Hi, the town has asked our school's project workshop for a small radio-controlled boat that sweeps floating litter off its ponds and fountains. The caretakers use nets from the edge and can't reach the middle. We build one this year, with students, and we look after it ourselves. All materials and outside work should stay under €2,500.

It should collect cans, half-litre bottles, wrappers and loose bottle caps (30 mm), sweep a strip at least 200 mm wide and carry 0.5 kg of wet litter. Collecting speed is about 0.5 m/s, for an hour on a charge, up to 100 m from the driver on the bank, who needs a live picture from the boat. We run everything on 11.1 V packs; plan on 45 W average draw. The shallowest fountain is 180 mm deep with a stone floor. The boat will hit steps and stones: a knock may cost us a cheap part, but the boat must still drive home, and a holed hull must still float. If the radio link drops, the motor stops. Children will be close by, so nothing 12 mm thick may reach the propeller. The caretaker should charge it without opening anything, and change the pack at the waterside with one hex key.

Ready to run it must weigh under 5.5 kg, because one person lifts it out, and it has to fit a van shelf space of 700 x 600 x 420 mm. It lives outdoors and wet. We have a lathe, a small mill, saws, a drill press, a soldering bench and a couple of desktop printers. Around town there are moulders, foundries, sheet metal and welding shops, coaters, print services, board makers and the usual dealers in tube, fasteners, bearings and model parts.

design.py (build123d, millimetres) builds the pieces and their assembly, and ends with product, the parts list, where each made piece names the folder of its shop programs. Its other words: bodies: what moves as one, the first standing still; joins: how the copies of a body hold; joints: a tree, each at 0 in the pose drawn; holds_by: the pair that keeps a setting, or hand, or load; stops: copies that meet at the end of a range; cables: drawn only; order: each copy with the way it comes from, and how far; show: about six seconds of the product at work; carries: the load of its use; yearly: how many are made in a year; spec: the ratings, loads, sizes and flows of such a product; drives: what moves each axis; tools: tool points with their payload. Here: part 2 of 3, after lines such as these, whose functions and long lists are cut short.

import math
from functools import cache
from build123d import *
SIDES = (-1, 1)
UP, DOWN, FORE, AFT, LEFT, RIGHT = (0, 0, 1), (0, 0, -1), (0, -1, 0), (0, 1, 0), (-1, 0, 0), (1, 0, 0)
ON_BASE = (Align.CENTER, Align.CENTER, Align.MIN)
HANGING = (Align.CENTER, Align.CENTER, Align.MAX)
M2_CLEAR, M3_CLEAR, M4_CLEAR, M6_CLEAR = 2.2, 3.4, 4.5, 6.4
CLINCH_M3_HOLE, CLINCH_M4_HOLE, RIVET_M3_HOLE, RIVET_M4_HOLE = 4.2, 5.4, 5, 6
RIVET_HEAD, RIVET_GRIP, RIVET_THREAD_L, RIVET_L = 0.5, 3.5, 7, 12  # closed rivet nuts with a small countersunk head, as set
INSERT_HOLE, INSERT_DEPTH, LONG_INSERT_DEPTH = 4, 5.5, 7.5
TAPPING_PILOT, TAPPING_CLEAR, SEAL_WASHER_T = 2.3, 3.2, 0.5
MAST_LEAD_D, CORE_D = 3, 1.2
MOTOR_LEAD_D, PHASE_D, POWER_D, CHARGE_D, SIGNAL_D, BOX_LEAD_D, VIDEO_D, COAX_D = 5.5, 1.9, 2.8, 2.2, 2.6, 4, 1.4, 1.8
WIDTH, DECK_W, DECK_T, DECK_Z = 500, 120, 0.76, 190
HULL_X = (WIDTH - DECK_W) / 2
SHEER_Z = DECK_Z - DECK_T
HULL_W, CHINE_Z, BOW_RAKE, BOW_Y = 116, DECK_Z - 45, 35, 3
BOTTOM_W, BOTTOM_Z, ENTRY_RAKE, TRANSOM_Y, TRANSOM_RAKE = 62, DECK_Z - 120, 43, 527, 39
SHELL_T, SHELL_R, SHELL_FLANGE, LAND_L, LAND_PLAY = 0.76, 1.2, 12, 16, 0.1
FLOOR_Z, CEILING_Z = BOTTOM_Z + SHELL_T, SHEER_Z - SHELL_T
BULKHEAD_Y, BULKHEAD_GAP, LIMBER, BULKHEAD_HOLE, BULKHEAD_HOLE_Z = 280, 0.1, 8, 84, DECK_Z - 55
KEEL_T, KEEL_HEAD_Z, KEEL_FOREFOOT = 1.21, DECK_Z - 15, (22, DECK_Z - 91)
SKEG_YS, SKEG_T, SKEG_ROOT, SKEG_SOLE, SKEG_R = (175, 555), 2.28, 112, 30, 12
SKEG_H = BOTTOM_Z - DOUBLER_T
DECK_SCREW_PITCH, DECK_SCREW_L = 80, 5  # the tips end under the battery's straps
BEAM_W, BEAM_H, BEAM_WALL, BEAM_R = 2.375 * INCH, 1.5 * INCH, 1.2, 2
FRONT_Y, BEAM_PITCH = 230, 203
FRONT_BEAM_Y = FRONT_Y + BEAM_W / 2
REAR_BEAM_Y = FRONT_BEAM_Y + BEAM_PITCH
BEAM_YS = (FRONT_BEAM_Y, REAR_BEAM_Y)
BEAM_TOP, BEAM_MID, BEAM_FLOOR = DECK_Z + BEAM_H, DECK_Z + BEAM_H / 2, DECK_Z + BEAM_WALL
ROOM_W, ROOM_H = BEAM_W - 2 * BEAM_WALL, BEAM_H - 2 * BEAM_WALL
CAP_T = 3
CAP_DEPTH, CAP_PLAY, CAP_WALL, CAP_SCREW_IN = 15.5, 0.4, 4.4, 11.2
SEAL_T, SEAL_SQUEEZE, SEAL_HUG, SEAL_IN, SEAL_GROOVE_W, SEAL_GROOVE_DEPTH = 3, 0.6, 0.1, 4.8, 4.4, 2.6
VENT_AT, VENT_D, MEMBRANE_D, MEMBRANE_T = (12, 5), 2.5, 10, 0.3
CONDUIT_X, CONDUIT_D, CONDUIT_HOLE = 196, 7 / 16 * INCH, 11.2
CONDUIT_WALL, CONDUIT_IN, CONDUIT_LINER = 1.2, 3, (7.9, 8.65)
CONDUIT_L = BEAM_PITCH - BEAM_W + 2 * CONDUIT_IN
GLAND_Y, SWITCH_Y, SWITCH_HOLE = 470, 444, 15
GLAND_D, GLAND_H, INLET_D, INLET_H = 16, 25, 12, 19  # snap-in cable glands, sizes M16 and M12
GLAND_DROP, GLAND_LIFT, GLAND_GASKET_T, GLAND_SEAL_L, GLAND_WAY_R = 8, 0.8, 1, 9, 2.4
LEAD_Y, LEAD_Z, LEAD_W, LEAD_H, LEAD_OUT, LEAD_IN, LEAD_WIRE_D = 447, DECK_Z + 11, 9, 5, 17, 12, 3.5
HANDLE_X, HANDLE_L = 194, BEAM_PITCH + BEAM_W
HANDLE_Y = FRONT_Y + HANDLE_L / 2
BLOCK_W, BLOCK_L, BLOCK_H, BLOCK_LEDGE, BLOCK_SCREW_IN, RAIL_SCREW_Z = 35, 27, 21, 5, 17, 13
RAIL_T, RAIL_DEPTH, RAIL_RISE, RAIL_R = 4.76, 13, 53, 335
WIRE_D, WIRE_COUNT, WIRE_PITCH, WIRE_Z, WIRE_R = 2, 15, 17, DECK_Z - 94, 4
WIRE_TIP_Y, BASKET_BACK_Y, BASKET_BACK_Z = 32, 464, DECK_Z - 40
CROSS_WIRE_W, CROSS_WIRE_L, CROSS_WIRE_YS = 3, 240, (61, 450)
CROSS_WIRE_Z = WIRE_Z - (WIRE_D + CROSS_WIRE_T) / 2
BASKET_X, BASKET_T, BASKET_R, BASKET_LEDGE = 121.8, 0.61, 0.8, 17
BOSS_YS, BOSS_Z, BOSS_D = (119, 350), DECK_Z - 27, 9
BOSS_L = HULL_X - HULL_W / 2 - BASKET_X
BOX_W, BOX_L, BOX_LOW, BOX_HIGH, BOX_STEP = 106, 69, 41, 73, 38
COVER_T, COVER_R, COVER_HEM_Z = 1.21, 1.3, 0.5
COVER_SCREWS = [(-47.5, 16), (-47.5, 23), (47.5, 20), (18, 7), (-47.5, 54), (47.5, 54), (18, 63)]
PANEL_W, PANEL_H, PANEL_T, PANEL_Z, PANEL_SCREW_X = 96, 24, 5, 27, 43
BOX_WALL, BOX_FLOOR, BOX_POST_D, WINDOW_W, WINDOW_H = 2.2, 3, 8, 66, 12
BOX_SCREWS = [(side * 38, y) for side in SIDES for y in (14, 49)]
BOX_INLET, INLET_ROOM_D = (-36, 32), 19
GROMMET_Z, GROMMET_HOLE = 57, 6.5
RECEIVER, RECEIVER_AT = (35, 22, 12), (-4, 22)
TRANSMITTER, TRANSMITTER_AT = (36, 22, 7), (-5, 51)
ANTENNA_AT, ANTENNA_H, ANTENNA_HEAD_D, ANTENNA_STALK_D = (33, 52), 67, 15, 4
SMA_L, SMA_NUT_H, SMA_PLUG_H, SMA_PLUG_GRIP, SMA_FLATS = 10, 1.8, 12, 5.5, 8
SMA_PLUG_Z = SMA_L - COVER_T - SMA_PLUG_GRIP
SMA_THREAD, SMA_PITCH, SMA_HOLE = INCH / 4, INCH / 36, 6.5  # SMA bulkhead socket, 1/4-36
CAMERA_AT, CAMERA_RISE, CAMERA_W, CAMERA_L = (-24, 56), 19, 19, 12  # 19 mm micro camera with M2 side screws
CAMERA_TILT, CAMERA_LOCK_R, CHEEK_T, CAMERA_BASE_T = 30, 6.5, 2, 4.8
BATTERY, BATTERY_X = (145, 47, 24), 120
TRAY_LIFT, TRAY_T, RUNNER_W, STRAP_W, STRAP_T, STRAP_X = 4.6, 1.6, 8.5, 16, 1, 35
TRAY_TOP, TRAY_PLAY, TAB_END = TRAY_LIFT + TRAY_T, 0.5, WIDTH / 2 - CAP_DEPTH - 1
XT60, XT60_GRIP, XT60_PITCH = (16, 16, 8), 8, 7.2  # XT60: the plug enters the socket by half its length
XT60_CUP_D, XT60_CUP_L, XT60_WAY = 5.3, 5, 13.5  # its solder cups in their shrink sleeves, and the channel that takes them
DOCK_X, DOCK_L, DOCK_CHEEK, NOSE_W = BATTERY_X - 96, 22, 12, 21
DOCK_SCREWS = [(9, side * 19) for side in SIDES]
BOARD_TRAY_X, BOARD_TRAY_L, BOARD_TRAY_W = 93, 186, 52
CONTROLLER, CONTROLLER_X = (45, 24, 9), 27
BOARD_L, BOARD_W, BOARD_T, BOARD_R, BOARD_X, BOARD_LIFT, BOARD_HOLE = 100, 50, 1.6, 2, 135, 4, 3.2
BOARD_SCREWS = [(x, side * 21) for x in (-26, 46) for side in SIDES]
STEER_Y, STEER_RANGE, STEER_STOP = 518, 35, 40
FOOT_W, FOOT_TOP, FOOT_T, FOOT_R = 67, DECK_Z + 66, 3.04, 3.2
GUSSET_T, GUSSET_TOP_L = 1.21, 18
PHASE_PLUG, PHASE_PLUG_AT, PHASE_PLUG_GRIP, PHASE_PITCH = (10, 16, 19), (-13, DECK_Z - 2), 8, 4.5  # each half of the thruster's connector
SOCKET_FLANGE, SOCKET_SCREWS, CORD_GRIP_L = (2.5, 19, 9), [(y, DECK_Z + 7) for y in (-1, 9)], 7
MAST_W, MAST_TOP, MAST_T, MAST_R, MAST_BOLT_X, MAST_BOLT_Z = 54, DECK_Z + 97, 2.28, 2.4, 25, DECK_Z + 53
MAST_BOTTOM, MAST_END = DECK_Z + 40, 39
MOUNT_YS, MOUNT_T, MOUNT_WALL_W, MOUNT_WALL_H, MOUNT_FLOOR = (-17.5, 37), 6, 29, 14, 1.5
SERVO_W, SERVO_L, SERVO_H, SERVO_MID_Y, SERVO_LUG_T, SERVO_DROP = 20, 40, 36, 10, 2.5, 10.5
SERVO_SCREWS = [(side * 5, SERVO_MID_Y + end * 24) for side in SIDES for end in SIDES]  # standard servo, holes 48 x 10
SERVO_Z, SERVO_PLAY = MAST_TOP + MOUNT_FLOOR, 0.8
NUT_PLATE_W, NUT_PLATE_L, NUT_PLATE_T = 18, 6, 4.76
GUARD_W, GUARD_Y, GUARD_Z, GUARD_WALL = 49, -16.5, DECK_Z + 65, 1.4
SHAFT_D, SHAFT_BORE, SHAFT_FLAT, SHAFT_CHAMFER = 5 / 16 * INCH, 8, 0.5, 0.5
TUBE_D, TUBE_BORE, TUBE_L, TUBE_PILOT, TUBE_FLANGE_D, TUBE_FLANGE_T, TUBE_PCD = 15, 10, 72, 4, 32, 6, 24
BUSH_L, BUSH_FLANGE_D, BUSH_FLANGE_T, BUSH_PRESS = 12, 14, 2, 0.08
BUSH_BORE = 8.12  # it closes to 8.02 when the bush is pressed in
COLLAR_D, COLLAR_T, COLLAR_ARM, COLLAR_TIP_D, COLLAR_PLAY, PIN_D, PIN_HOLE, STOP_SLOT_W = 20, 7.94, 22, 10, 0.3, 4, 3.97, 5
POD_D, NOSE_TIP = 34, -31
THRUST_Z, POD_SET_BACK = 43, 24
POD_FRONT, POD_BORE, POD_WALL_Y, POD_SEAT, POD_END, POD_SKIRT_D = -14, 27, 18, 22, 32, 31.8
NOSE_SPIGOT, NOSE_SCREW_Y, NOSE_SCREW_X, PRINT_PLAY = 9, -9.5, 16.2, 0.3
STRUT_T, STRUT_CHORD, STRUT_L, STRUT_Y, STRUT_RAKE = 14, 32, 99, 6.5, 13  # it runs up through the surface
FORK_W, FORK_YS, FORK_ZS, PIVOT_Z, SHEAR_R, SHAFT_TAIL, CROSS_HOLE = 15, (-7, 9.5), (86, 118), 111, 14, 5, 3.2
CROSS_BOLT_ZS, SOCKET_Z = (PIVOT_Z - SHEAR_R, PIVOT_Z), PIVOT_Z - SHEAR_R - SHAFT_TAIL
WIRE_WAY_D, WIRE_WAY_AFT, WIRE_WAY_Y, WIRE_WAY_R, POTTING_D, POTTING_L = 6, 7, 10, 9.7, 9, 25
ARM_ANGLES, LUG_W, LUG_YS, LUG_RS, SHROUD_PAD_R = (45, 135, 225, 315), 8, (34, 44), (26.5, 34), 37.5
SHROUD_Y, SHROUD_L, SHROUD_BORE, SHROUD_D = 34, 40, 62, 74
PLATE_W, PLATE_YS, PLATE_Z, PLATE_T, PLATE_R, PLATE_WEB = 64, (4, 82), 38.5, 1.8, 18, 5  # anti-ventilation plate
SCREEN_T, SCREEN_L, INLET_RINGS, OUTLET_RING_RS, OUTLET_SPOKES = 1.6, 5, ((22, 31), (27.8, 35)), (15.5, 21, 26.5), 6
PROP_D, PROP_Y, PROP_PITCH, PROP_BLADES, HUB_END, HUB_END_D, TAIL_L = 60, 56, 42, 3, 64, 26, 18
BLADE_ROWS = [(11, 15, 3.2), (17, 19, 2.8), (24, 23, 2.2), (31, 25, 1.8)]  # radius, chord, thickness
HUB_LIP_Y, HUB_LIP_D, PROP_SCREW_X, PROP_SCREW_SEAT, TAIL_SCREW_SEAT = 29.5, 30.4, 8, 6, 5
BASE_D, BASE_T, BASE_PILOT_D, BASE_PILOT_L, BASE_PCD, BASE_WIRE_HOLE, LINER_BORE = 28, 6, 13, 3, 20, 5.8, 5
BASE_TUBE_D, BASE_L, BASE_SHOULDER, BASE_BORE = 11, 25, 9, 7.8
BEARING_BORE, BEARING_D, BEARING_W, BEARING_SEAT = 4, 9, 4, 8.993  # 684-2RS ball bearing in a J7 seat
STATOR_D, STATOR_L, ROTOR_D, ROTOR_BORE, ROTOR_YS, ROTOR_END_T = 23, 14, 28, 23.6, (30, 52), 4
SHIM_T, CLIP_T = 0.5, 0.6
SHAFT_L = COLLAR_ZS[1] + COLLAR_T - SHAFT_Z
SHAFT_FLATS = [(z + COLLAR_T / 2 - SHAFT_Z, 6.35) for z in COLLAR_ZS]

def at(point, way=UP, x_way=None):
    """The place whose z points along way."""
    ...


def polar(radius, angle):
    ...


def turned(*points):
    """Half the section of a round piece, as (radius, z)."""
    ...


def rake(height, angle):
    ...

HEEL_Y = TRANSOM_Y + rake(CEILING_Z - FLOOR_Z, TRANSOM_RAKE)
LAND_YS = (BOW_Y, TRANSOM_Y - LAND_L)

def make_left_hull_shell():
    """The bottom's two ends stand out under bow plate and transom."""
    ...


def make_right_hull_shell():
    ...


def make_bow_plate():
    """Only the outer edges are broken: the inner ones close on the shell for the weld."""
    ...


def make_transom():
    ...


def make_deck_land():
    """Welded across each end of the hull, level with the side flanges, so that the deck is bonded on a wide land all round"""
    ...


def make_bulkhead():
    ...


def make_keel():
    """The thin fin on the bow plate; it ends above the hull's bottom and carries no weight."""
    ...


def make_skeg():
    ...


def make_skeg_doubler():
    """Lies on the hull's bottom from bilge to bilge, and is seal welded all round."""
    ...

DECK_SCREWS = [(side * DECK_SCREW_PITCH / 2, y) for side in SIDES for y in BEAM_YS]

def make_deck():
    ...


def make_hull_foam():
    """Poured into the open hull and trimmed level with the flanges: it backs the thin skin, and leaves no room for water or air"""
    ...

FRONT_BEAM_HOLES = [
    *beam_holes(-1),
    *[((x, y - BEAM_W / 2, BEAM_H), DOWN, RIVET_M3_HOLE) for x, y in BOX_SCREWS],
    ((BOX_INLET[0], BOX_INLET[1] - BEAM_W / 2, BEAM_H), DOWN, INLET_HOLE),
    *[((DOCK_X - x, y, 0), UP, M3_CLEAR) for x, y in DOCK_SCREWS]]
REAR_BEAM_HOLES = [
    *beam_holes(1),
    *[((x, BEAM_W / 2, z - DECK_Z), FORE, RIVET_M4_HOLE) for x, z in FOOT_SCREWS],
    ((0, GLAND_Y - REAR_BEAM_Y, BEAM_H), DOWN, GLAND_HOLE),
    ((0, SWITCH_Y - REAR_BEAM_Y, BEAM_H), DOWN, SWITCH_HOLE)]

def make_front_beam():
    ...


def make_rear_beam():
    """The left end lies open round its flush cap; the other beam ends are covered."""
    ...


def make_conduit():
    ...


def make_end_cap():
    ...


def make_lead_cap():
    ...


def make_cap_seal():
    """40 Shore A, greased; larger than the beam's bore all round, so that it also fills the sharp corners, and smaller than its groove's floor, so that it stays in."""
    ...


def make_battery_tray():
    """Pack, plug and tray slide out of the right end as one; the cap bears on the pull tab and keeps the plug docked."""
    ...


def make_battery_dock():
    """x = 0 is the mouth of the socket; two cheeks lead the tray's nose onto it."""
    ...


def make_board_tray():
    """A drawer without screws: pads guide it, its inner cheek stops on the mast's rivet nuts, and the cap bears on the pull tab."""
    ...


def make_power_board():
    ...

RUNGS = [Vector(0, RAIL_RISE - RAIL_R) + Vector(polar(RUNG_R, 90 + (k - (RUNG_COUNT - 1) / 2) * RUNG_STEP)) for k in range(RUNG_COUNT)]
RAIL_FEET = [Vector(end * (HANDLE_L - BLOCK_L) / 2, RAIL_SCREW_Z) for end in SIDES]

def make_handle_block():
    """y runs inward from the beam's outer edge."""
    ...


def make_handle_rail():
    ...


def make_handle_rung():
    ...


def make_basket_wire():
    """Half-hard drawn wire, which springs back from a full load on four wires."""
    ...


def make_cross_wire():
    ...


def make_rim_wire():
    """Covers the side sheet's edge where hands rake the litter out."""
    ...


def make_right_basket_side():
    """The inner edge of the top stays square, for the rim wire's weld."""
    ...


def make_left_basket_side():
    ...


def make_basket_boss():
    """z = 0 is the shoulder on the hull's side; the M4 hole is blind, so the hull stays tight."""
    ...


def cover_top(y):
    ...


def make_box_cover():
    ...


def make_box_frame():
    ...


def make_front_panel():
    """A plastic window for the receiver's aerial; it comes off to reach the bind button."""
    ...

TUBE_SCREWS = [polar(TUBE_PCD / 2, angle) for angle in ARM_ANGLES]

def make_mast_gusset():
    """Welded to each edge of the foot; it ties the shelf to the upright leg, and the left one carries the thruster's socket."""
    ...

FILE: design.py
def make_servo_mount():
    length = MOUNT_YS[1] - MOUNT_YS[0]
    with BuildPart() as mount:
        with Locations((0, sum(MOUNT_YS) / 2)):
            Box(MAST_W, length, MOUNT_T, align=ON_BASE)
            fillet(mount.edges().filter_by(Axis.Z), 2)
            Box(MOUNT_WALL_W, length, MOUNT_WALL_H, align=ON_BASE)
        with Locations((0, sum(MOUNT_YS) / 2, MOUNT_FLOOR)):
            Box(SERVO_W + SERVO_PLAY, length, MOUNT_WALL_H, align=ON_BASE, mode=Mode.SUBTRACT)
        with Locations((0, SERVO_MID_Y)):
            Box(SERVO_W + SERVO_PLAY, SERVO_L + SERVO_PLAY, MOUNT_FLOOR, align=ON_BASE, mode=Mode.SUBTRACT)
        with Locations(*SERVO_SCREWS):
            Hole(M3_CLEAR / 2)
    return mount.part


def make_servo_nut_plate():
    """Takes both of the servo's front screws, where no spanner has room."""
    with BuildPart() as plate:
        with BuildSketch():
            with Locations((0, SERVO_SCREWS[0][1] + 0.3)):
                RectangleRounded(NUT_PLATE_W, NUT_PLATE_L, 1)
            with Locations(*SERVO_SCREWS[::2]):
                Circle(1.5, mode=Mode.SUBTRACT)
        extrude(amount=NUT_PLATE_T)
    return plate.part


def make_tiller_guard():
    """Keeps fingers from the horn and the upper collar; it slides on from aft and hangs on the servo's rear screws."""
    aft, top = (Align.CENTER, Align.MIN), MAST_TOP - MAST_T
    with BuildPart() as guard:
        for inset, mode in ((0, Mode.ADD), (GUARD_WALL, Mode.SUBTRACT)):
            with BuildSketch(Plane.XY.offset(GUARD_Z + inset)) as plan:
                with Locations((0, GUARD_Y)):
                    Rectangle(GUARD_W - 2 * inset, MAST_END - GUARD_Y - inset, align=aft)
                fillet(plan.vertices().group_by(Axis.Y)[-1], 8 - inset)
            extrude(amount=top - GUARD_Z - inset, mode=mode)
        with BuildSketch(Plane.XY.offset(GUARD_Z)):
            SlotCenterPoint((0, GUARD_Y), (0, 0), TUBE_D + 1)
        extrude(amount=GUARD_WALL, mode=Mode.SUBTRACT)
        with Locations((0, MAST_END, top)):
            Box(SERVO_W, MAST_END - SERVO_MID_Y - (SERVO_L + SERVO_PLAY) / 2, LONG_INSERT_DEPTH + 0.7, align=(Align.CENTER, Align.MAX, Align.MAX))
        with Locations(*[(x, y, top) for x, y in SERVO_SCREWS[1::2]]):
            Hole(INSERT_HOLE / 2, LONG_INSERT_DEPTH - 0.5)
    return guard.part


def make_bearing_tube():
    with BuildPart() as tube:
        Cylinder(TUBE_D / 2, TUBE_L, align=ON_BASE)
        chamfer(tube.edges().filter_by(GeomType.CIRCLE), 0.4)
        with Locations((0, 0, TUBE_PILOT)):
            Cylinder(TUBE_FLANGE_D / 2, TUBE_FLANGE_T, align=ON_BASE)
        Hole(TUBE_BORE / 2)
        with Locations(*TUBE_SCREWS):
            Hole(1.5)
    return tube.part


BUSH_OUTLINE = [((TUBE_BORE + BUSH_PRESS) / 2 - 0.4, BUSH_L), ((TUBE_BORE + BUSH_PRESS) / 2, BUSH_L - 1), ((TUBE_BORE + BUSH_PRESS) / 2, 0),
                (BUSH_FLANGE_D / 2, 0), (BUSH_FLANGE_D / 2, -BUSH_FLANGE_T)]


def make_bush():
    with BuildPart() as bush:
        revolve(turned((0, BUSH_L), *BUSH_OUTLINE, (0, -BUSH_FLANGE_T)))
        Hole(BUSH_BORE / 2)
    return bush.part


def make_steering_shaft():
    """Cold-drawn bar; the lower cross hole cuts the shear screw when the pod takes a knock."""
    with BuildPart() as shaft:
        Cylinder(SHAFT_D / 2, SHAFT_L, align=ON_BASE)
        chamfer(shaft.edges().filter_by(GeomType.CIRCLE), SHAFT_CHAMFER)
        for z, width in SHAFT_FLATS:
            with Locations((SHAFT_D / 2, 0, z)):
                Box(2 * SHAFT_FLAT, SHAFT_D, width, mode=Mode.SUBTRACT)
        with Locations(*[at((0, 0, z - SOCKET_Z), RIGHT) for z in CROSS_BOLT_ZS]):
            Hole(CROSS_HOLE / 2)
    return shaft.part


def make_steering_collar():
    """Collar and tiller in one: the upper one's pin is driven by the servo's horn, the lower one's meets the stops."""
    lean = math.degrees(math.asin((COLLAR_D - COLLAR_TIP_D) / 2 / COLLAR_ARM))
    (hub_x, hub_y), (tip_x, tip_y) = polar(COLLAR_D / 2, lean), polar(COLLAR_TIP_D / 2, lean)
    with BuildPart() as collar:
        with BuildSketch():
            with BuildLine():
                ThreePointArc((-hub_x, hub_y), (0, -COLLAR_D / 2), (hub_x, hub_y))
                Line((hub_x, hub_y), (tip_x, COLLAR_ARM + tip_y))
                ThreePointArc((tip_x, COLLAR_ARM + tip_y), (0, COLLAR_ARM + COLLAR_TIP_D / 2), (-tip_x, COLLAR_ARM + tip_y))
                Line((-tip_x, COLLAR_ARM + tip_y), (-hub_x, hub_y))
            make_face()
        extrude(amount=COLLAR_T)
        Hole(SHAFT_BORE / 2)
        with Locations((0, COLLAR_ARM)):
            Hole(PIN_HOLE / 2)
        with Locations(at((COLLAR_D / 2, 0, COLLAR_T / 2), RIGHT)):
            Hole(2, COLLAR_D / 2)
    return collar.part


# ---------------------------------------------------------------- thruster: z runs aft, y points down

BASE_SCREWS = [polar(BASE_PCD / 2, angle) for angle in ARM_ANGLES]
LUG_Y = sum(LUG_YS) / 2
STRUT = Plane((0, 0, STRUT_Y), x_dir=RIGHT, z_dir=(0, *polar(1, 180 + STRUT_RAKE)))
WAY_TOP = STRUT.location * Pos(0, WIRE_WAY_AFT, STRUT_L)


@cache
def pod_arm():
    """One swept arm along x, with the lug that carries the shroud."""
    with BuildPart() as arm:
        for radius, z, chord in ((POD_BORE / 2 + 1, 15, 18), (LUG_RS[0] + 2.5, LUG_Y, 9)):
            with BuildSketch(Plane.YZ.offset(radius)):
                with Locations((0, z)):
                    Ellipse(2.2, chord / 2)
        loft()
        with Locations((LUG_RS[0], 0, LUG_Y)):
            Box(LUG_RS[1] - LUG_RS[0], LUG_W, LUG_YS[1] - LUG_YS[0], align=(Align.MIN, Align.CENTER, Align.CENTER))
        with Locations(at((LUG_RS[1], 0, LUG_Y), RIGHT)):
            Hole(TAPPING_PILOT / 2, 6.8)
    return arm.part


def screen_ring(radius, z):
    """The section of a streamlined ring across the shroud's inlet or outlet."""
    with BuildSketch(Plane.XZ) as section:
        with Locations((radius, z)):
            SlotOverall(SCREEN_L, SCREEN_T, rotation=90)
    return section.sketch


def make_motor_pod():
    with BuildPart() as pod:
        with Locations((0, 0, POD_FRONT)):
            Cylinder(POD_D / 2, POD_END - POD_FRONT, align=ON_BASE)
        with BuildSketch(STRUT):
            Ellipse(STRUT_T / 2, STRUT_CHORD / 2)
        extrude(amount=STRUT_L)
        with BuildSketch(Plane.YZ) as cheek:
            with Locations((-FORK_ZS[0], FORK_YS[0] - POD_SET_BACK)):
                Rectangle(FORK_ZS[1] - FORK_ZS[0], FORK_YS[1] - FORK_YS[0], align=(Align.MAX, Align.MIN))
            fillet(cheek.vertices(), 6)
        extrude(amount=FORK_W / 2, both=True)
        for angle in ARM_ANGLES:
            add(pod_arm(), rotation=(0, 0, angle))
        for place in INLET_RINGS:
            revolve(screen_ring(*place))
        # Room for the motor's screws, the wall that carries its base, and the skirt round the propeller's lip
        revolve(turned((0, POD_FRONT), (POD_BORE / 2, POD_FRONT), (POD_BORE / 2, POD_WALL_Y), ((BASE_PILOT_D + PRINT_PLAY) / 2, POD_WALL_Y),
                       ((BASE_PILOT_D + PRINT_PLAY) / 2, POD_SEAT), (BASE_D / 2 + PRINT_PLAY, POD_SEAT), (BASE_D / 2 + PRINT_PLAY, POD_SEAT + BASE_T),
                       (POD_SKIRT_D / 2, POD_SEAT + BASE_T), (POD_SKIRT_D / 2, POD_END), (0, POD_END)), mode=Mode.SUBTRACT)
        with BuildSketch(Plane.XY.offset(POD_WALL_Y)):
            SlotCenterPoint((0, -WIRE_WAY_R / 2), (0, 0), WIRE_WAY_D)
            with Locations(*BASE_SCREWS):
                Circle(M3_CLEAR / 2)
        extrude(amount=POD_SEAT - POD_WALL_Y, mode=Mode.SUBTRACT)
        # The fork is open ahead and above, so that the shaft swings out of it; its back is the stop
        slot = SHAFT_D + PRINT_PLAY
        with BuildSketch(Plane.XZ.offset(SOCKET_Z - 1)):
            with Locations((0, -POD_SET_BACK - STRUT_CHORD / 2)):
                SlotCenterToCenter(STRUT_CHORD, slot, rotation=90)
        extrude(amount=STRUT_L, mode=Mode.SUBTRACT)
        with Locations((0, slot / 2 - PIVOT_Z, -POD_SET_BACK)):
            Box(slot, STRUT_L, STRUT_CHORD, align=(Align.CENTER, Align.MAX, Align.CENTER), mode=Mode.SUBTRACT)
        # The motor's cable runs up inside the strut, and is potted in the well at its top
        with Locations(WAY_TOP):
            Cylinder(WIRE_WAY_D / 2, STRUT_L - WIRE_WAY_R + 1, align=HANGING, mode=Mode.SUBTRACT)
            Cylinder(POTTING_D / 2, POTTING_L, align=HANGING, mode=Mode.SUBTRACT)
        # The way opens aft, where the phases bend toward the motor
        with Locations(at((0, -POD_D / 2, WIRE_WAY_Y), (0, 1, 0.8))):
            Cylinder(WIRE_WAY_D / 2 - 0.3, 8, align=ON_BASE, mode=Mode.SUBTRACT)
        with Locations(*[at((FORK_W / 2, -z, -POD_SET_BACK), RIGHT) for z in CROSS_BOLT_ZS]):
            Hole(CROSS_HOLE / 2, FORK_W)
        with Locations(*[at((side * NOSE_SCREW_X, 0, NOSE_SCREW_Y), (side, 0, 0)) for side in SIDES]):
            Hole(TAPPING_CLEAR / 2, 4)
            Cylinder(3.2, 2, align=ON_BASE, mode=Mode.SUBTRACT)
        # The pod floods, and drains here
        with Locations(at((0, POD_D / 2, WIRE_WAY_Y), AFT)):
            Hole(2, 5)
    return pod.part


def make_nose_cone():
    with BuildPart() as nose:
        with BuildSketch(Plane.XZ):
            with Locations((0, POD_FRONT)):
                Ellipse(POD_D / 2, POD_FRONT - NOSE_TIP + 0.5)
                Rectangle(POD_D, POD_D, align=(Align.MIN, Align.MAX), mode=Mode.INTERSECT)
                Rectangle(POD_BORE / 2 - PRINT_PLAY, NOSE_SPIGOT, align=(Align.MIN, Align.MIN))
        revolve()
        chamfer(nose.edges().group_by(Axis.Z)[-1], 0.6)
        with Locations((0, 0, POD_FRONT + NOSE_SPIGOT)):
            Hole(5, NOSE_SPIGOT + 8)
        with Locations(at((0, 0, NOSE_SCREW_Y), RIGHT)):
            Hole(TAPPING_PILOT / 2)
    return nose.part


def make_shroud():
    """A Kort nozzle: it flares at the inlet and is parallel round the blade tips."""
    bore, outer, front, back = SHROUD_BORE / 2, SHROUD_D / 2, SHROUD_Y, SHROUD_Y + SHROUD_L
    with BuildPart() as shroud:
        with BuildSketch(Plane.XZ):
            with BuildLine():
                Polyline((outer, front + 2), (outer, front + 12), (bore + 2, back), (bore + 0.5, back), (bore, PROP_Y + 9), (bore, PROP_Y - 8))
                flare = TangentArc((bore, PROP_Y - 8), (outer - 3.5, front + 1.2), tangent=(0, -1))
                TangentArc(flare @ 1, (outer, front + 2), tangent=flare % 1)
            make_face()
        revolve()
        for radius in OUTLET_RING_RS:
            revolve(screen_ring(radius, back - SCREEN_L / 2))
        with Locations((0, 0, back - SCREEN_L / 2)):
            with PolarLocations(OUTLET_RING_RS[0], OUTLET_SPOKES, 30):
                Box(bore + 1 - OUTLET_RING_RS[0], SCREEN_T, SCREEN_L - SCREEN_T, align=(Align.MIN, Align.CENTER, Align.CENTER))
        # A plate over inlet and outlet keeps the surface from being drawn down, ahead or astern; its notch takes the strut
        with BuildSketch(Plane.XZ.offset(PLATE_Z)):
            with Locations((0, sum(PLATE_YS) / 2)):
                RectangleRounded(PLATE_W, PLATE_YS[1] - PLATE_YS[0], PLATE_R)
            with Locations((0, STRUT_Y - rake(PLATE_Z, STRUT_RAKE))):
                Ellipse(STRUT_T / 2 + 1, STRUT_CHORD / 2 + 1.5, mode=Mode.SUBTRACT)
        extrude(amount=PLATE_T)
        with BuildSketch(Plane.XZ.offset(bore + 1.5)):
            with Locations((0, (front + back) / 2 + 1)):
                Ellipse(PLATE_WEB / 2, SHROUD_L / 2 - 2)
        extrude(amount=PLATE_Z - bore - 1.5)
        for angle in ARM_ANGLES:
            with Locations(Rot(0, 0, angle) * at((SHROUD_PAD_R, 0, front), UP)):
                Box(SHROUD_PAD_R - bore - 1, LUG_W + 5, 13, align=(Align.MAX, Align.CENTER, Align.MIN))
            with Locations(Rot(0, 0, angle) * at((LUG_RS[1], 0, LUG_YS[1] + PRINT_PLAY), UP)):
                Box(bore, LUG_W + 2 * PRINT_PLAY, SHROUD_L, align=(Align.MAX, Align.CENTER, Align.MAX), mode=Mode.SUBTRACT)
            with Locations(Rot(0, 0, angle) * at((SHROUD_PAD_R, 0, LUG_Y), RIGHT)):
                Hole(TAPPING_CLEAR / 2, 4)
    return shroud.part


@cache
def propeller_blade():
    """A right-handed blade of even pitch along x, trimmed to the propeller's diameter."""
    with BuildPart() as blade:
        for radius, chord, thickness in BLADE_ROWS:
            with BuildSketch(Plane.YZ.offset(radius)):
                with Locations((0, PROP_Y)):
                    Ellipse(chord / 2, thickness / 2, rotation=math.degrees(math.atan2(PROP_PITCH, 2 * math.pi * radius)))
        loft()
        with Locations((0, 0, PROP_Y)):
            Cylinder(PROP_D / 2, SHROUD_L, rotation=(0, 0, 180), mode=Mode.INTERSECT)
    return blade.part


def make_propeller():
    seat = ROTOR_YS[1]
    with BuildPart() as propeller:
        with BuildSketch(Plane.XZ):
            with BuildLine():
                Polyline((HUB_END_D / 2, HUB_END), (0, HUB_END), (0, HUB_LIP_Y), (HUB_LIP_D / 2, HUB_LIP_Y),
                         (HUB_LIP_D / 2, POD_END + 1), (POD_D / 2, POD_END + 1), (POD_D / 2, seat - 8))
                TangentArc((POD_D / 2, seat - 8), (HUB_END_D / 2, HUB_END), tangent=(0, 1))
            make_face()
        revolve()
        for k in range(PROP_BLADES):
            add(propeller_blade(), rotation=(0, 0, 60 + k * 360 / PROP_BLADES))
        with Locations((0, 0, seat)):
            Cylinder((ROTOR_D + PRINT_PLAY) / 2, seat, align=HANGING, mode=Mode.SUBTRACT)
        with Locations(*[(side * PROP_SCREW_X, 0, HUB_END) for side in SIDES]):
            CounterBoreHole(M3_CLEAR / 2, 3.1, HUB_END - seat - PROP_SCREW_SEAT)
        with Locations((0, 0, HUB_END)):
            Hole(INSERT_HOLE / 2, LONG_INSERT_DEPTH)
    return propeller.part


def make_tail_cone():
    with BuildPart() as tail:
        with BuildSketch(Plane.XZ):
            with BuildLine():
                Polyline((4.5, HUB_END + TAIL_L), (0, HUB_END + TAIL_L), (0, HUB_END), (HUB_END_D / 2, HUB_END))
                RadiusArc((HUB_END_D / 2, HUB_END), (4.5, HUB_END + TAIL_L), -80)
            make_face()
        revolve()
        # Two pegs enter the propeller's counterbores, so the cone turns with it
        with Locations(*[(side * PROP_SCREW_X, 0, HUB_END) for side in SIDES]):
            Cylinder(2.8, 2, align=HANGING)
        with Locations((0, 0, HUB_END + TAIL_L)):
            CounterBoreHole(M3_CLEAR / 2, 3.1, TAIL_L - TAIL_SCREW_SEAT)
    return tail.part


BASE_TUBE_OUTLINE = [(BASE_TUBE_D / 2 - 0.2, BASE_L), (BASE_TUBE_D / 2, BASE_L - 0.5), (BASE_TUBE_D / 2, BASE_SHOULDER), (BASE_PILOT_D / 2, BASE_SHOULDER),
                     (BASE_PILOT_D / 2, BASE_T), (BASE_D / 2, BASE_T)]
BASE_PILOT_OUTLINE = [(BASE_PILOT_D / 2 - 0.4, -BASE_PILOT_L), (BASE_PILOT_D / 2, 0.4 - BASE_PILOT_L), (BASE_PILOT_D / 2, 0), (BASE_D / 2, 0)]


def make_motor_base():
    """z = 0 is the face that seats in the pod."""
    with BuildPart() as base:
        revolve(turned((0, -BASE_PILOT_L), *BASE_PILOT_OUTLINE, *reversed(BASE_TUBE_OUTLINE), (0, BASE_L)))
        Hole(BASE_BORE / 2)
        with Locations((0, 0, -BASE_PILOT_L), (0, 0, BASE_L)):
            Hole(BEARING_SEAT / 2, BEARING_W)
        with Locations(*BASE_SCREWS):
            Hole(1.5)
        with Locations((0, -WIRE_WAY_R)):
            Hole(BASE_WIRE_HOLE / 2)
    return base.part


# ---------------------------------------------------------------- bought parts, drawn by their outsides

def screw(d, length, head_d, head_h, key, crown=0.0):
    """A socket screw; crown rounds the head of a button or pan screw."""
    with BuildPart() as part:
        with BuildSketch(Plane.XZ):
            with BuildLine():
                Polyline((head_d / 2 - crown, head_h), (0, head_h), (0, -length), (0.4 * d, -length), (d / 2, 0.12 * d - length),
                         (d / 2, 0), (head_d / 2, 0), (head_d / 2, 0.15 * head_h))
                if crown:
                    TangentArc((head_d / 2, 0.15 * head_h), (head_d / 2 - crown, head_h), tangent=(-crown / 4, head_h))
                else:
                    Line((head_d / 2, 0.15 * head_h), (head_d / 2, head_h))
            make_face()
        revolve()
        with BuildSketch(Plane.XY.offset(head_h)):
            RegularPolygon(key / 2, 6, major_radius=False)
        extrude(amount=-0.55 * head_h, mode=Mode.SUBTRACT)
    return part.part


@cache
def cap_screw(d, length):
    """ISO 4762."""
    head_d, key = {2: (3.8, 1.5), 3: (5.5, 2.5), 4: (7, 3)}[d]
    return screw(d, length, head_d, d, key)


@cache
def button_screw(d, length):
    """ISO 7380."""
    return screw(d, length, 1.9 * d, 0.55 * d, {3: 2, 4: 2.5}[d], 0.5 * d)


def make_tapping_screw():
    with BuildPart() as part:
        revolve(turned((0, -9.5), (0.3, -9.5), (1.45, -7.2), (1.45, 0), (2.75, 0), (2.75, 2.4), (0, 2.4)))
        fillet(part.edges().group_by(Axis.Z)[-1], 1)
        with Locations((0, 0, 2.4), Pos(0, 0, 2.4) * Rot(0, 0, 90)):
            Box(3, 0.7, 2.6, mode=Mode.SUBTRACT)
    return part.part


def make_set_screw():
    with BuildPart() as part:
        revolve(turned((0, -6), (1.55, -6), (2, -5.5), (2, 0), (0, 0)))
        with BuildSketch():
            RegularPolygon(1, 6, major_radius=False)
        extrude(amount=-2, mode=Mode.SUBTRACT)
    return part.part


@cache
def nut(d, flats, height, collar=0.0):
    with BuildPart() as part:
        with BuildSketch():
            RegularPolygon(flats / 2, 6, major_radius=False)
        extrude(amount=height)
        if collar:
            Cylinder(0.47 * flats, height + collar, align=ON_BASE)
        Hole(d / 2)
    return part.part


@cache
def ring(bore, outside, start, end):
    with BuildPart() as part:
        revolve(turned((bore / 2, start), (outside / 2, start), (outside / 2, end), (bore / 2, end)))
    return part.part


@cache
def clinch_nut(d, shank, body, height):
    with BuildPart() as part:
        revolve(turned((d / 2, -0.9), (shank / 2, -0.9), (shank / 2, 0), (body / 2, 0), (body / 2, height), (d / 2, height)))
    return part.part


@cache
def rivet_nut(d, hole):
    """Closed, as set: z = 0 is its flush head, and its sleeve bulges behind the beam's wall."""
    r = hole / 2
    with BuildPart() as part:
        revolve(turned((d / 2, 0), (r + RIVET_HEAD, 0), (r, -RIVET_HEAD), (r, -BEAM_WALL), (r + 0.8, -BEAM_WALL), (r + 0.8, -BEAM_WALL - 1), (r, -BEAM_WALL - 1),
                       (r, -RIVET_L), (0, -RIVET_L), (0, -RIVET_GRIP - RIVET_THREAD_L), (d / 2, -RIVET_GRIP - RIVET_THREAD_L)))
    return part.part


def make_dowel_pin():
    with BuildPart() as pin:
        Cylinder(PIN_D / 2, 16, align=ON_BASE)
        chamfer(pin.edges().filter_by(GeomType.CIRCLE), 0.4)
    return pin.part

def make_e_clip():
    with BuildPart() as clip:
        add(ring(3.2, 7, 0, CLIP_T))
        with BuildSketch():
            Polygon((0, 0), (5, -4), (5, 4), align=None)
        extrude(amount=CLIP_T, mode=Mode.SUBTRACT)
    return clip.part


def plug_in_hole(hole, wall, head, head_h, bore=0.0):
    """A rubber plug or grommet: its head stands on z = 0 and its bead lies behind the wall."""
    with BuildPart() as plug:
        revolve(turned((bore / 2, head_h), (bore / 2, -wall - 2.5), (hole / 2 - 0.5, -wall - 2.5), (hole / 2 + 0.5, -wall),
                       (hole / 2, -wall), (hole / 2, 0), (head / 2, 0), (head / 2, head_h)))
        fillet(plug.edges().group_by(Axis.Z)[-1].sort_by(SortBy.RADIUS)[-1], head_h / 2)
    return plug.part


def solder_cups(x, way):
    with BuildPart() as cups:
        with Locations(*[at((x, side * XT60_PITCH / 2, XT60[2] / 2), way) for side in SIDES]):
            Cylinder(XT60_CUP_D / 2, XT60_CUP_L, align=ON_BASE)
    return cups.part


def make_battery_plug():
    """x = 0 is the shoulder that meets the socket."""
    with BuildPart() as plug:
        Box(XT60_GRIP, *XT60[1:], align=(Align.MAX, Align.CENTER, Align.MIN))
        with Locations((0, 0, XT60[2] / 2)):
            Box(XT60_GRIP, XT60[1] - 2, XT60[2] - 2, align=(Align.MIN, Align.CENTER, Align.CENTER))
        add(solder_cups(-XT60_GRIP, LEFT))
    return plug.part


def make_battery_socket():
    with BuildPart() as socket:
        Box(*XT60, align=(Align.MIN, Align.CENTER, Align.MIN))
        with Locations((0, 0, XT60[2] / 2)):
            Box(XT60_GRIP, XT60[1] - 1.9, XT60[2] - 1.9, align=(Align.MIN, Align.CENTER, Align.CENTER), mode=Mode.SUBTRACT)
        add(solder_cups(XT60[0], RIGHT))
    return socket.part


def make_phase_socket():
    """z = 0 is the shoulder that meets the plug; the flange lies on the mast's gusset, and the latch on the side away from it."""
    thick, wide, _ = PHASE_PLUG
    with BuildPart() as socket:
        Box(*PHASE_PLUG, align=ON_BASE)
        fillet(socket.edges().filter_by(Axis.Z), 2)
        Box(thick - 2.9, wide - 2.9, PHASE_PLUG_GRIP, align=ON_BASE, mode=Mode.SUBTRACT)
        with Locations((-thick / 2, 0, 0)):
            Box(2, 6, PHASE_PLUG_GRIP, align=(Align.MAX, Align.CENTER, Align.MIN))
        holes = [(thick / 2, y - PHASE_PLUG_AT[0], z - PHASE_PLUG_AT[1]) for y, z in SOCKET_SCREWS]
        with Locations((thick / 2, wide / 2 - 2, holes[0][2])):
            Box(SOCKET_FLANGE[0], SOCKET_FLANGE[1] + 2, SOCKET_FLANGE[2], align=(Align.MAX, Align.MIN, Align.CENTER))
        with Locations(*[at(point, RIGHT) for point in holes]):
            Hole(M3_CLEAR / 2, SOCKET_FLANGE[0])
    return socket.part


def make_phase_plug():
    """The nut of its cord grip squeezes the cable's sheath."""
    thick, wide, length = PHASE_PLUG
    with BuildPart() as plug:
        Box(thick, wide, length - CORD_GRIP_L, align=HANGING)
        fillet(plug.edges().filter_by(Axis.Z), 2)
        Box(thick - 3, wide - 3, PHASE_PLUG_GRIP, align=ON_BASE)
        with BuildSketch(Plane.XY.offset(-length)):
            RegularPolygon(thick / 2 - 0.5, 6, major_radius=False, rotation=30)
            Circle(MOTOR_LEAD_D / 2, mode=Mode.SUBTRACT)
        extrude(amount=CORD_GRIP_L)
    return plug.part


GLAND_WAYS = [polar(GLAND_WAY_R, angle) for angle in (45, 135, 225, 315)]


def gland(d, height, ways, lead_d):
    """It clicks into its hole from outside and needs no nut; the cap squeezes a rubber insert round each lead."""
    r, catch = d / 2, -GLAND_LIFT - BEAM_WALL
    with BuildPart() as part:
        revolve(turned((r - 3, -GLAND_DROP), (r - 0.5, -GLAND_DROP), (r + 0.6, catch), (r, catch), (r, 0), (r - 0.4, 0), (r - 0.4, 5.5),
                       (r + 2.6, 5.5), (r + 2.6, height), (r - 3, height)))
        fillet(part.edges().group_by(Axis.Z)[-1].sort_by(SortBy.RADIUS)[-1], 4.5)
        with BuildSketch():
            RegularPolygon(r + 1.5, 6, major_radius=False)
            Circle(r - 3, mode=Mode.SUBTRACT)
        extrude(amount=3.5)
        with Locations((0, 0, 7)):
            with PolarLocations(r + 3, 12):
                Cylinder(1, height - 13, align=ON_BASE, mode=Mode.SUBTRACT)
        with BuildSketch(Plane.XY.offset(height)):
            Circle(r - 3)
            with Locations(*ways):
                Circle(lead_d / 2, mode=Mode.SUBTRACT)
        extrude(amount=-GLAND_SEAL_L)
    return part.part


def make_main_switch():
    with BuildPart() as switch:
        revolve(turned((0, -12), (7.4, -12), (7.4, 0), (10, 0), (10, 1.2), (9, 2.2), (6.8, 2.2), (6.8, 1.2), (6.3, 1.2), (6.3, 3), (0, 3.8)))
        with BuildSketch(Plane.XZ):
            Polygon((-8, -BEAM_WALL), (-7.2, -7), (7.2, -7), (8, -BEAM_WALL), align=None)
        extrude(amount=1.5, both=True)
        with Locations(*[(0, side * 2.5, -12) for side in SIDES]):
            Box(4.8, 0.8, 5, align=HANGING)
    return switch.part


@cache
def module(length, width, height, edge=1.0):
    """A potted or shrink-wrapped unit that stands on z = 0."""
    with BuildPart() as unit:
        Box(length, width, height, align=ON_BASE)
        fillet(unit.edges().filter_by(Axis.X), edge)
    return unit.part


def make_speed_controller():
    length, width, height = CONTROLLER
    with BuildPart() as controller:
        add(module(*CONTROLLER))
        with Locations((0, 0, height)):
            with GridLocations(0, 3.5, 1, 6):
                Box(length - 14, 1.2, 3, align=ON_BASE)
    return controller.part


def make_battery_strap():
    _, width, height = BATTERY
    with BuildPart() as strap:
        with BuildSketch(Plane.YZ):
            with Locations((0, (height - TRAY_T) / 2)):
                RectangleRounded(width + 2 * STRAP_T, height + TRAY_T + 2 * STRAP_T, 2)
                Rectangle(width, height + TRAY_T, mode=Mode.SUBTRACT)
        extrude(amount=STRAP_W / 2, both=True)
    return strap.part


def make_lead_sleeve():
    """The two wires share a sleeve in the cap, and run apart to the plug."""
    with BuildPart() as sleeve:
        with BuildSketch():
            SlotOverall(LEAD_W, LEAD_H)
        extrude(amount=-LEAD_IN)
        with GridLocations(LEAD_W - LEAD_WIRE_D - 0.5, 0, 2, 1):
            Cylinder(LEAD_WIRE_D / 2, LEAD_OUT, align=ON_BASE)
    return sleeve.part


def make_charge_plug():
    with BuildPart() as plug:
        with BuildSketch():
            RectangleRounded(13, 8, 1.5)
        extrude(amount=6)
    return plug.part


def make_charge_blades():
    with BuildPart() as blades:
        Box(1.5, 4, 6, align=ON_BASE)
        with Locations((2, 0, 0)):
            Box(4, 1.5, 6, align=ON_BASE)
    return blades.part


def make_servo():
    """Inverted: z = 0 is the face of the lugs that seats on the mount, and the output points down."""
    with BuildPart() as servo:
        with BuildSketch(Plane.XY.offset(-SERVO_DROP)):
            with Locations((0, SERVO_MID_Y)):
                RectangleRounded(SERVO_W, SERVO_L, 2)
        extrude(amount=SERVO_H)
        fillet(servo.edges().group_by(Axis.Z)[-1], 1)
        with BuildSketch():
            with Locations((0, SERVO_MID_Y)):
                RectangleRounded(SERVO_W - 1, SERVO_L + 14, 1.5)
            with Locations(*SERVO_SCREWS):
                Circle(M3_CLEAR / 2, mode=Mode.SUBTRACT)
        extrude(amount=SERVO_LUG_T)
        with Locations((0, 0, -SERVO_DROP)):
            Cylinder(6.5, 1.5, align=HANGING)
            Hole(3, 4)
            with Locations((0, 0, 2)):
                Cylinder(6.5, 2, align=ON_BASE, mode=Mode.SUBTRACT)
        with Locations((0, SERVO_MID_Y, SERVO_H - SERVO_DROP)):
            with GridLocations(SERVO_W - 6, SERVO_L - 6, 2, 2):
                Hole(1.6, 1)
    return servo.part


def make_servo_horn():
    """The 25-tooth output with its slotted arm."""
    with BuildPart() as horn:
        with BuildSketch(Plane.XY.offset(-SERVO_DROP - 5.5)):
            Circle(6.5)
            SlotCenterPoint((0, (COLLAR_ARM + 2) / 2), (0, 0), 9)
            with Locations((0, COLLAR_ARM)):
                SlotOverall(7.5, PIN_D + 0.05, rotation=90, mode=Mode.SUBTRACT)
        extrude(amount=3)
        with Locations((0, 0, -SERVO_DROP - 7)):
            Cylinder(2.95, 10.9, align=ON_BASE)
        with Locations((0, 0, 2.05 - SERVO_DROP)):
            Cylinder(6.3, 1.9, align=ON_BASE)
    return horn.part


def make_stator():
    """Twelve wound teeth; z = 0 is the face on the base's shoulder."""
    with BuildPart() as stator:
        with BuildSketch():
            Circle(STATOR_D / 2)
            Circle(BASE_TUBE_D / 2 + 0.02, mode=Mode.SUBTRACT)
            with PolarLocations(STATOR_D / 2, 12, 15):
                Rectangle(8, 0.8, mode=Mode.SUBTRACT)
        extrude(amount=STATOR_L)
        with BuildSketch(Plane.XY.offset(-2)):
            with PolarLocations(8.8, 12):
                RectangleRounded(3.4, 3, 0.8)
        extrude(amount=STATOR_L + 4)
    return stator.part


BEARING_YS = (POD_SEAT - BASE_PILOT_L, POD_SEAT + BASE_L - BEARING_W)
CLIP_Y = BEARING_YS[0] - SHIM_T - CLIP_T


def make_rotor():
    """Bell with fourteen magnets, and its shaft."""
    (front, back), shaft, boss = ROTOR_YS, BEARING_BORE / 2, BEARING_YS[1] + BEARING_W
    with BuildPart() as rotor:
        revolve(turned((0, CLIP_Y - 2), (shaft - 0.3, CLIP_Y - 2), (shaft, CLIP_Y - 1.7), (shaft, CLIP_Y - 0.05), (1.6, CLIP_Y - 0.05), (1.6, CLIP_Y + CLIP_T),
                       (shaft, CLIP_Y + CLIP_T), (shaft, boss), (2.7, boss), (2.7, back - ROTOR_END_T), (ROTOR_D / 2 - 1, back - ROTOR_END_T),
                       (ROTOR_D / 2 - 1, front), (ROTOR_D / 2, front), (ROTOR_D / 2, back), (0, back)))
        with Locations((0, 0, POD_SEAT + BASE_SHOULDER)):
            with PolarLocations(ROTOR_BORE / 2, 14):
                Box(1.5, 4, STATOR_L, align=(Align.MIN, Align.CENTER, Align.MIN))
        with Locations(*[(side * PROP_SCREW_X, 0, back) for side in SIDES]):
            Hole(1.5, ROTOR_END_T)
    return rotor.part


def make_camera():
    with BuildPart() as camera:
        Box(CAMERA_W, CAMERA_L, CAMERA_W)
        fillet(camera.edges().filter_by(Axis.X), 1.5)
        with Locations(at((0, -CAMERA_L / 2, 0), FORE)):
            add(camera_lens())
        with Locations(*[at((side * CAMERA_W / 2, 0, z), (side, 0, 0)) for side in SIDES for z in (0, -CAMERA_LOCK_R)]):
            Hole(1, 4)
    return camera.part


def camera_lens():
    with BuildPart() as lens:
        revolve(turned((0, 0), (6, 0), (6, 5), (8.3, 6), (9.3, 8), (9.3, 13), (8, 13), (6, 11.5), (3, 12.3), (0, 12.5)))
    return lens.part


def make_antenna_socket():
    """z = 0 is the underside of the cover."""
    with BuildPart() as socket:
        with BuildSketch():
            RegularPolygon(SMA_FLATS / 2, 6, major_radius=False)
        extrude(amount=-2)
        Cylinder(SMA_THREAD / 2, SMA_L, align=ON_BASE)
        Cylinder(2, 9, align=HANGING)
    return socket.part


def make_antenna_plug():
    with BuildPart() as plug:
        add(nut(SMA_THREAD, SMA_FLATS, SMA_PLUG_GRIP))
        revolve(turned((0, SMA_PLUG_GRIP), (3.8, SMA_PLUG_GRIP), (3.8, 8), (2.8, 9), (2.8, SMA_PLUG_H), (0, SMA_PLUG_H)))
    return plug.part


def make_antenna_stalk():
    with BuildPart() as stalk:
        Cylinder(ANTENNA_STALK_D / 2, ANTENNA_H - ANTENNA_HEAD_D - SMA_PLUG_Z - SMA_PLUG_H, align=ON_BASE)
    return stalk.part


def make_antenna_head():
    with BuildPart() as head:
        Cylinder(ANTENNA_HEAD_D / 2, ANTENNA_HEAD_D, align=HANGING)
        fillet(head.edges().filter_by(GeomType.CIRCLE), 3.5)
    return head.part


# ---------------------------------------------------------------- places

HULLS = [Pos(side * HULL_X, 0, 0) for side in SIDES]
BEAMS = [Pos(0, y, DECK_Z) for y in BEAM_YS]
BOSSES = [at((side * (HULL_X - HULL_W / 2), y, BOSS_Z), (-side, 0, 0)) for side in SIDES for y in BOSS_YS]
CAPS = [at((side * WIDTH / 2, y, BEAM_MID), (-side, 0, 0), AFT) for side, y in ((-1, FRONT_BEAM_Y), (1, FRONT_BEAM_Y), (1, REAR_BEAM_Y), (-1, REAR_BEAM_Y))]
LEAD = at((-WIDTH / 2, LEAD_Y, LEAD_Z), LEFT, AFT)
HANDLES = [at((side * HANDLE_X, HANDLE_Y, BEAM_TOP), RIGHT, AFT) for side in SIDES]
BLOCKS = [Pos(side * HANDLE_X, HANDLE_Y + end * HANDLE_L / 2, BEAM_TOP) * Rot(0, 0, 90 + end * 90) for side in SIDES for end in SIDES]
BATTERY_TRAY, DOCK = (Pos(x, FRONT_BEAM_Y, BEAM_FLOOR) * Rot(0, 0, 180) for x in (BATTERY_X, DOCK_X))
BOARD_TRAY = Pos(BOARD_TRAY_X, REAR_BEAM_Y, BEAM_FLOOR)
BOARD_Z = BEAM_FLOOR + TRAY_TOP + BOARD_LIFT
BOARD = Pos(BOARD_X, REAR_BEAM_Y, BOARD_Z)
TRAY_SCREWS = [DOCK * Pos(x, y, 0) * Rot(180, 0, 0) for x, y in DOCK_SCREWS]
BOX = Pos(0, FRONT_Y, BEAM_TOP)
CAMERA = BOX * Pos(*CAMERA_AT, BOX_HIGH + CAMERA_RISE)
CAMERA_CLAMPS = [CAMERA * at((side * (CAMERA_W / 2 + CHEEK_T), 0, z), (side, 0, 0)) for side in SIDES for z in (0, -CAMERA_LOCK_R)]
ANTENNA = BOX * Pos(*ANTENNA_AT, BOX_HIGH)
MAST = Pos(0, STEER_Y, 0)
PHASE_JOINT = MAST * Pos(-FOOT_W / 2 - GUSSET_T - PHASE_PLUG[0] / 2, *PHASE_PLUG_AT)
SOCKET_SEATS = [MAST * at((-FOOT_W / 2, y, z), RIGHT) for y, z in SOCKET_SCREWS]
THRUSTER = Pos(0, STEER_Y + POD_SET_BACK, THRUST_Z) * Rot(-90, 0, 0)
SHEAR, KICK_PIVOT = (THRUSTER * at((FORK_W / 2, -z, -POD_SET_BACK), RIGHT) for z in CROSS_BOLT_ZS)
FLIP = Rot(180, 0, 0)


def beam_nuts(hole):
    """Each nut for that size of hole, as (beam, way in, place on the beam's outside)."""
    return [(name, way, place * at(point, -Vector(way)))
            for name, place, holes in zip(("Front beam-1", "Rear beam-1"), BEAMS, (FRONT_BEAM_HOLES, REAR_BEAM_HOLES)) for point, way, d in holes if d == hole]


def handle_ends(points, out):
    """Both ends of each rung or block: left handle before right, left end before right."""
    return [handle * at((p.X, p.Y, side * (BLOCK_W / 2 + out)), (0, 0, side)) for handle in HANDLES for side in SIDES for p in points]


if __name__ == "__main__":
    bow_plate, transom, bulkhead, keel, deck = make_bow_plate(), make_transom(), make_bulkhead(), make_keel(), make_deck()
    land, foam, boss, conduit, rim, gusset = make_deck_land(), make_hull_foam(), make_basket_boss(), make_conduit(), make_rim_wire(), make_mast_gusset()
    end_cap, cap_seal, block, rail, rung = make_end_cap(), make_cap_seal(), make_handle_block(), make_handle_rail(), make_handle_rung()
    wire, cross_wire, strap, bush, collar = make_basket_wire(), make_cross_wire(), make_battery_strap(), make_bush(), make_steering_collar()
    skeg, doubler, tapping_screw, set_screw, pin = make_skeg(), make_skeg_doubler(), make_tapping_screw(), make_set_screw(), make_dowel_pin()
    insert, long_insert = ring(3, INSERT_HOLE, -4, 0), ring(3, INSERT_HOLE, -6, 0)
    seal_washer = ring(3.2, 7, 0, SEAL_WASHER_T)
    assembly = Compound(children=[
        HULLS[0] * make_left_hull_shell(),  # Left hull shell-1
        HULLS[1] * make_right_hull_shell(),  # Right hull shell-1
        *[hull * bow_plate for hull in HULLS],  # Bow plate
        *[hull * Pos(0, HEEL_Y, FLOOR_Z) * Rot(90 + TRANSOM_RAKE, 0, 0) * Pos(0, 0, -SHELL_T) * transom for hull in HULLS],  # Transom
        *[hull * Pos(0, y, CEILING_Z) * land for hull in HULLS for y in LAND_YS],  # Deck land
        *[hull * at((0, BULKHEAD_Y, 0), FORE, RIGHT) * bulkhead for hull in HULLS],  # Bulkhead
        *[hull * at((-KEEL_T / 2, 0, 0), RIGHT, AFT) * keel for hull in HULLS],  # Keel
        *[hull * Pos(0, y, SKEG_H) * doubler for hull in HULLS for y in SKEG_YS],  # Skeg doubler
        *[hull * at((-SKEG_T / 2, y, 0), RIGHT, AFT) * skeg for hull in HULLS for y in SKEG_YS],  # Skeg
        *[hull * foam for hull in HULLS],  # Hull foam
        *[place * boss for place in BOSSES],  # Basket boss
        *[place * Pos(0, 0, -SHELL_T) * FLIP * ring(M6_CLEAR, 12, 0, 1.6) for place in BOSSES],  # Boss washer
        *[place * Pos(0, 0, -SHELL_T - 1.6) * FLIP * nut(6, 10, 5.2) for place in BOSSES],  # Boss nut, thread lock
        *[hull * Pos(0, 0, SHEER_Z) * deck for hull in HULLS],  # Deck
        *[hull * at((x, y, SHEER_Z), DOWN) * button_screw(4, DECK_SCREW_L) for hull in HULLS for x, y in DECK_SCREWS],  # Deck screw, thread lock
        BEAMS[0] * make_front_beam(),  # Front beam-1
        BEAMS[1] * make_rear_beam(),  # Rear beam-1
        *[place * Pos(0, 0, -BEAM_WALL) * FLIP * clinch_nut(4, CLINCH_M4_HOLE, 7.9, 2) for _, _, place in beam_nuts(CLINCH_M4_HOLE)],  # Clinch nut M4
        *[place * rivet_nut(3, RIVET_M3_HOLE) for _, _, place in beam_nuts(RIVET_M3_HOLE)],  # Rivet nut M3
        *[place * rivet_nut(4, RIVET_M4_HOLE) for _, _, place in beam_nuts(RIVET_M4_HOLE)],  # Rivet nut M4
        *[at((side * CONDUIT_X, HANDLE_Y, BEAM_MID), AFT) * conduit for side in SIDES],  # Conduit
        at((-CONDUIT_X, HANDLE_Y, BEAM_MID), AFT) * ring(*CONDUIT_LINER, -CONDUIT_L / 2 - 1, CONDUIT_L / 2 + 1),  # Conduit liner-1
        *[place * end_cap for place in CAPS[:3]],  # End cap
        CAPS[3] * make_lead_cap(),  # Lead cap-1
        CAPS[3] * Pos(*VENT_AT, CAP_T) * Cylinder(MEMBRANE_D / 2, MEMBRANE_T, align=ON_BASE),  # Vent membrane-1
        *[place * Pos(0, 0, SEAL_IN - SEAL_T / 2) * cap_seal for place in CAPS],  # Cap seal
        *[place * at((ROOM_W / 2, 0, CAP_SCREW_IN), RIGHT) * insert for place in CAPS],  # Cap insert
        CAPS[3] * FLIP * insert,  # Cap insert-5
        *[place * at((BEAM_W / 2, 0, CAP_SCREW_IN), RIGHT) * seal_washer for place in CAPS],  # Cap seal washer
        *[place * at((BEAM_W / 2 + SEAL_WASHER_T, 0, CAP_SCREW_IN), RIGHT) * button_screw(3, 6) for place in CAPS],  # Cap screw
        LEAD * make_lead_sleeve(),  # Charge lead sleeve-1
        LEAD * Pos(0, 0, LEAD_OUT) * make_charge_plug(),  # Charge plug-1
        LEAD * Pos(-1.5, 0, LEAD_OUT + 6) * make_charge_blades(),  # Charge plug blades-1
        Pos(0, GLAND_Y, BEAM_TOP) * ring(GLAND_D, GLAND_D + 4, 0, GLAND_GASKET_T),  # Gland gasket-1
        Pos(0, GLAND_Y, BEAM_TOP + GLAND_LIFT) * gland(GLAND_D, GLAND_H, GLAND_WAYS, MAST_LEAD_D),  # Cable gland-1
        Pos(0, SWITCH_Y, BEAM_TOP) * make_main_switch(),  # Main switch-1
        BATTERY_TRAY * make_battery_tray(),  # Battery tray-1
        BATTERY_TRAY * Pos(0, 0, TRAY_TOP) * module(*BATTERY, 2),  # Battery-1
        *[BATTERY_TRAY * Pos(side * STRAP_X, 0, TRAY_TOP) * strap for side in SIDES],  # Battery strap
        DOCK * Pos(0, 0, TRAY_TOP) * make_battery_plug(),  # Battery plug-1
        DOCK * make_battery_dock(),  # Battery dock-1
        DOCK * Pos(0, 0, TRAY_TOP) * make_battery_socket(),  # Battery socket-1
        BOARD_TRAY * make_board_tray(),  # Board tray-1
        Pos(CONTROLLER_X, REAR_BEAM_Y, BEAM_FLOOR + TRAY_TOP) * make_speed_controller(),  # Speed controller-1
        BOARD * make_power_board(),  # Power board-1
        *[BOARD * Pos(x, y, 0) * insert for x, y in BOARD_SCREWS],  # Board insert
        *[BOARD * Pos(x, y, BOARD_T) * button_screw(3, 6) for x, y in BOARD_SCREWS],  # Board screw
        *[place * insert for place in TRAY_SCREWS],  # Tray insert
        *[place * Pos(0, 0, BEAM_WALL) * seal_washer for place in TRAY_SCREWS],  # Tray seal washer
        *[place * Pos(0, 0, BEAM_WALL + SEAL_WASHER_T) * button_screw(3, 6) for place in TRAY_SCREWS],  # Tray screw, thread lock
        *[place * block for place in BLOCKS],  # Handle block
        *[place * Pos(0, BLOCK_SCREW_IN, BLOCK_H) * cap_screw(4, 25) for place in BLOCKS],  # Block screw, thread lock
        *[place * long_insert for place in handle_ends(RAIL_FEET, 0)],  # Block insert
        *[handle * Pos(0, 0, side * (BLOCK_W + RAIL_T) / 2 - RAIL_T / 2) * rail for handle in HANDLES for side in SIDES],  # Handle rail
        *[handle * Pos(point) * rung for handle in HANDLES for point in RUNGS],  # Handle rung
        *[place * cap_screw(3, 10) for place in handle_ends(RUNGS + RAIL_FEET, RAIL_T)],  # Rail screw, thread lock
        Pos(-BASKET_X, 0, 0) * make_left_basket_side(),  # Left basket side-1
        Pos(BASKET_X, 0, 0) * make_right_basket_side(),  # Right basket side-1
        *[Pos(side * (BASKET_X - WIRE_D / 2), 0, 0) * rim for side in SIDES],  # Rim wire
        *[Pos(0, y, CROSS_WIRE_Z) * cross_wire for y in CROSS_WIRE_YS],  # Cross wire
        *[Pos((k - (WIRE_COUNT - 1) / 2) * WIRE_PITCH, WIRE_TIP_Y, WIRE_Z) * wire for k in range(WIRE_COUNT)],  # Basket wire
        *[place * Pos(0, 0, BOSS_L + BASKET_T) * button_screw(4, 6) for place in BOSSES],  # Basket screw, thread lock
        BOX * Pos(BOX_INLET) * ring(INLET_D, INLET_D + 4, 0, GLAND_GASKET_T),  # Inlet gasket-1
        BOX * Pos(*BOX_INLET, GLAND_LIFT) * gland(INLET_D, INLET_H, [(0, 0)], BOX_LEAD_D),  # Inlet gland-1
        BOX * make_box_frame(),  # Box frame-1
        *[BOX * Pos(x, y, BOX_FLOOR) * button_screw(3, 10) for x, y in BOX_SCREWS],  # Box screw, thread lock
        BOX * Pos(*RECEIVER_AT, BOX_FLOOR) * module(*RECEIVER),  # Receiver-1
        BOX * Pos(*TRANSMITTER_AT, BOX_FLOOR) * module(*TRANSMITTER),  # Video transmitter-1
        BOX * at((CAMERA_AT[0], BOX_L, GROMMET_Z), AFT) * plug_in_hole(GROMMET_HOLE, BOX_WALL, 9.5, 1.5, 4.4),  # Grommet-1
        BOX * make_box_cover(),  # Box cover-1
        *[BOX * Pos(x, y, cover_top(y) - COVER_T) * insert for x, y in COVER_SCREWS],  # Cover insert
        *[BOX * Pos(x, y, cover_top(y)) * button_screw(3, 6) for x, y in COVER_SCREWS],  # Cover screw
        BOX * at((0, 0, PANEL_Z), FORE, RIGHT) * make_front_panel(),  # Front panel-1
        *[BOX * at((side * PANEL_SCREW_X, COVER_T, PANEL_Z), FORE) * insert for side in SIDES],  # Panel insert
        *[BOX * at((side * PANEL_SCREW_X, -PANEL_T, PANEL_Z), FORE) * button_screw(3, 10) for side in SIDES],  # Panel screw
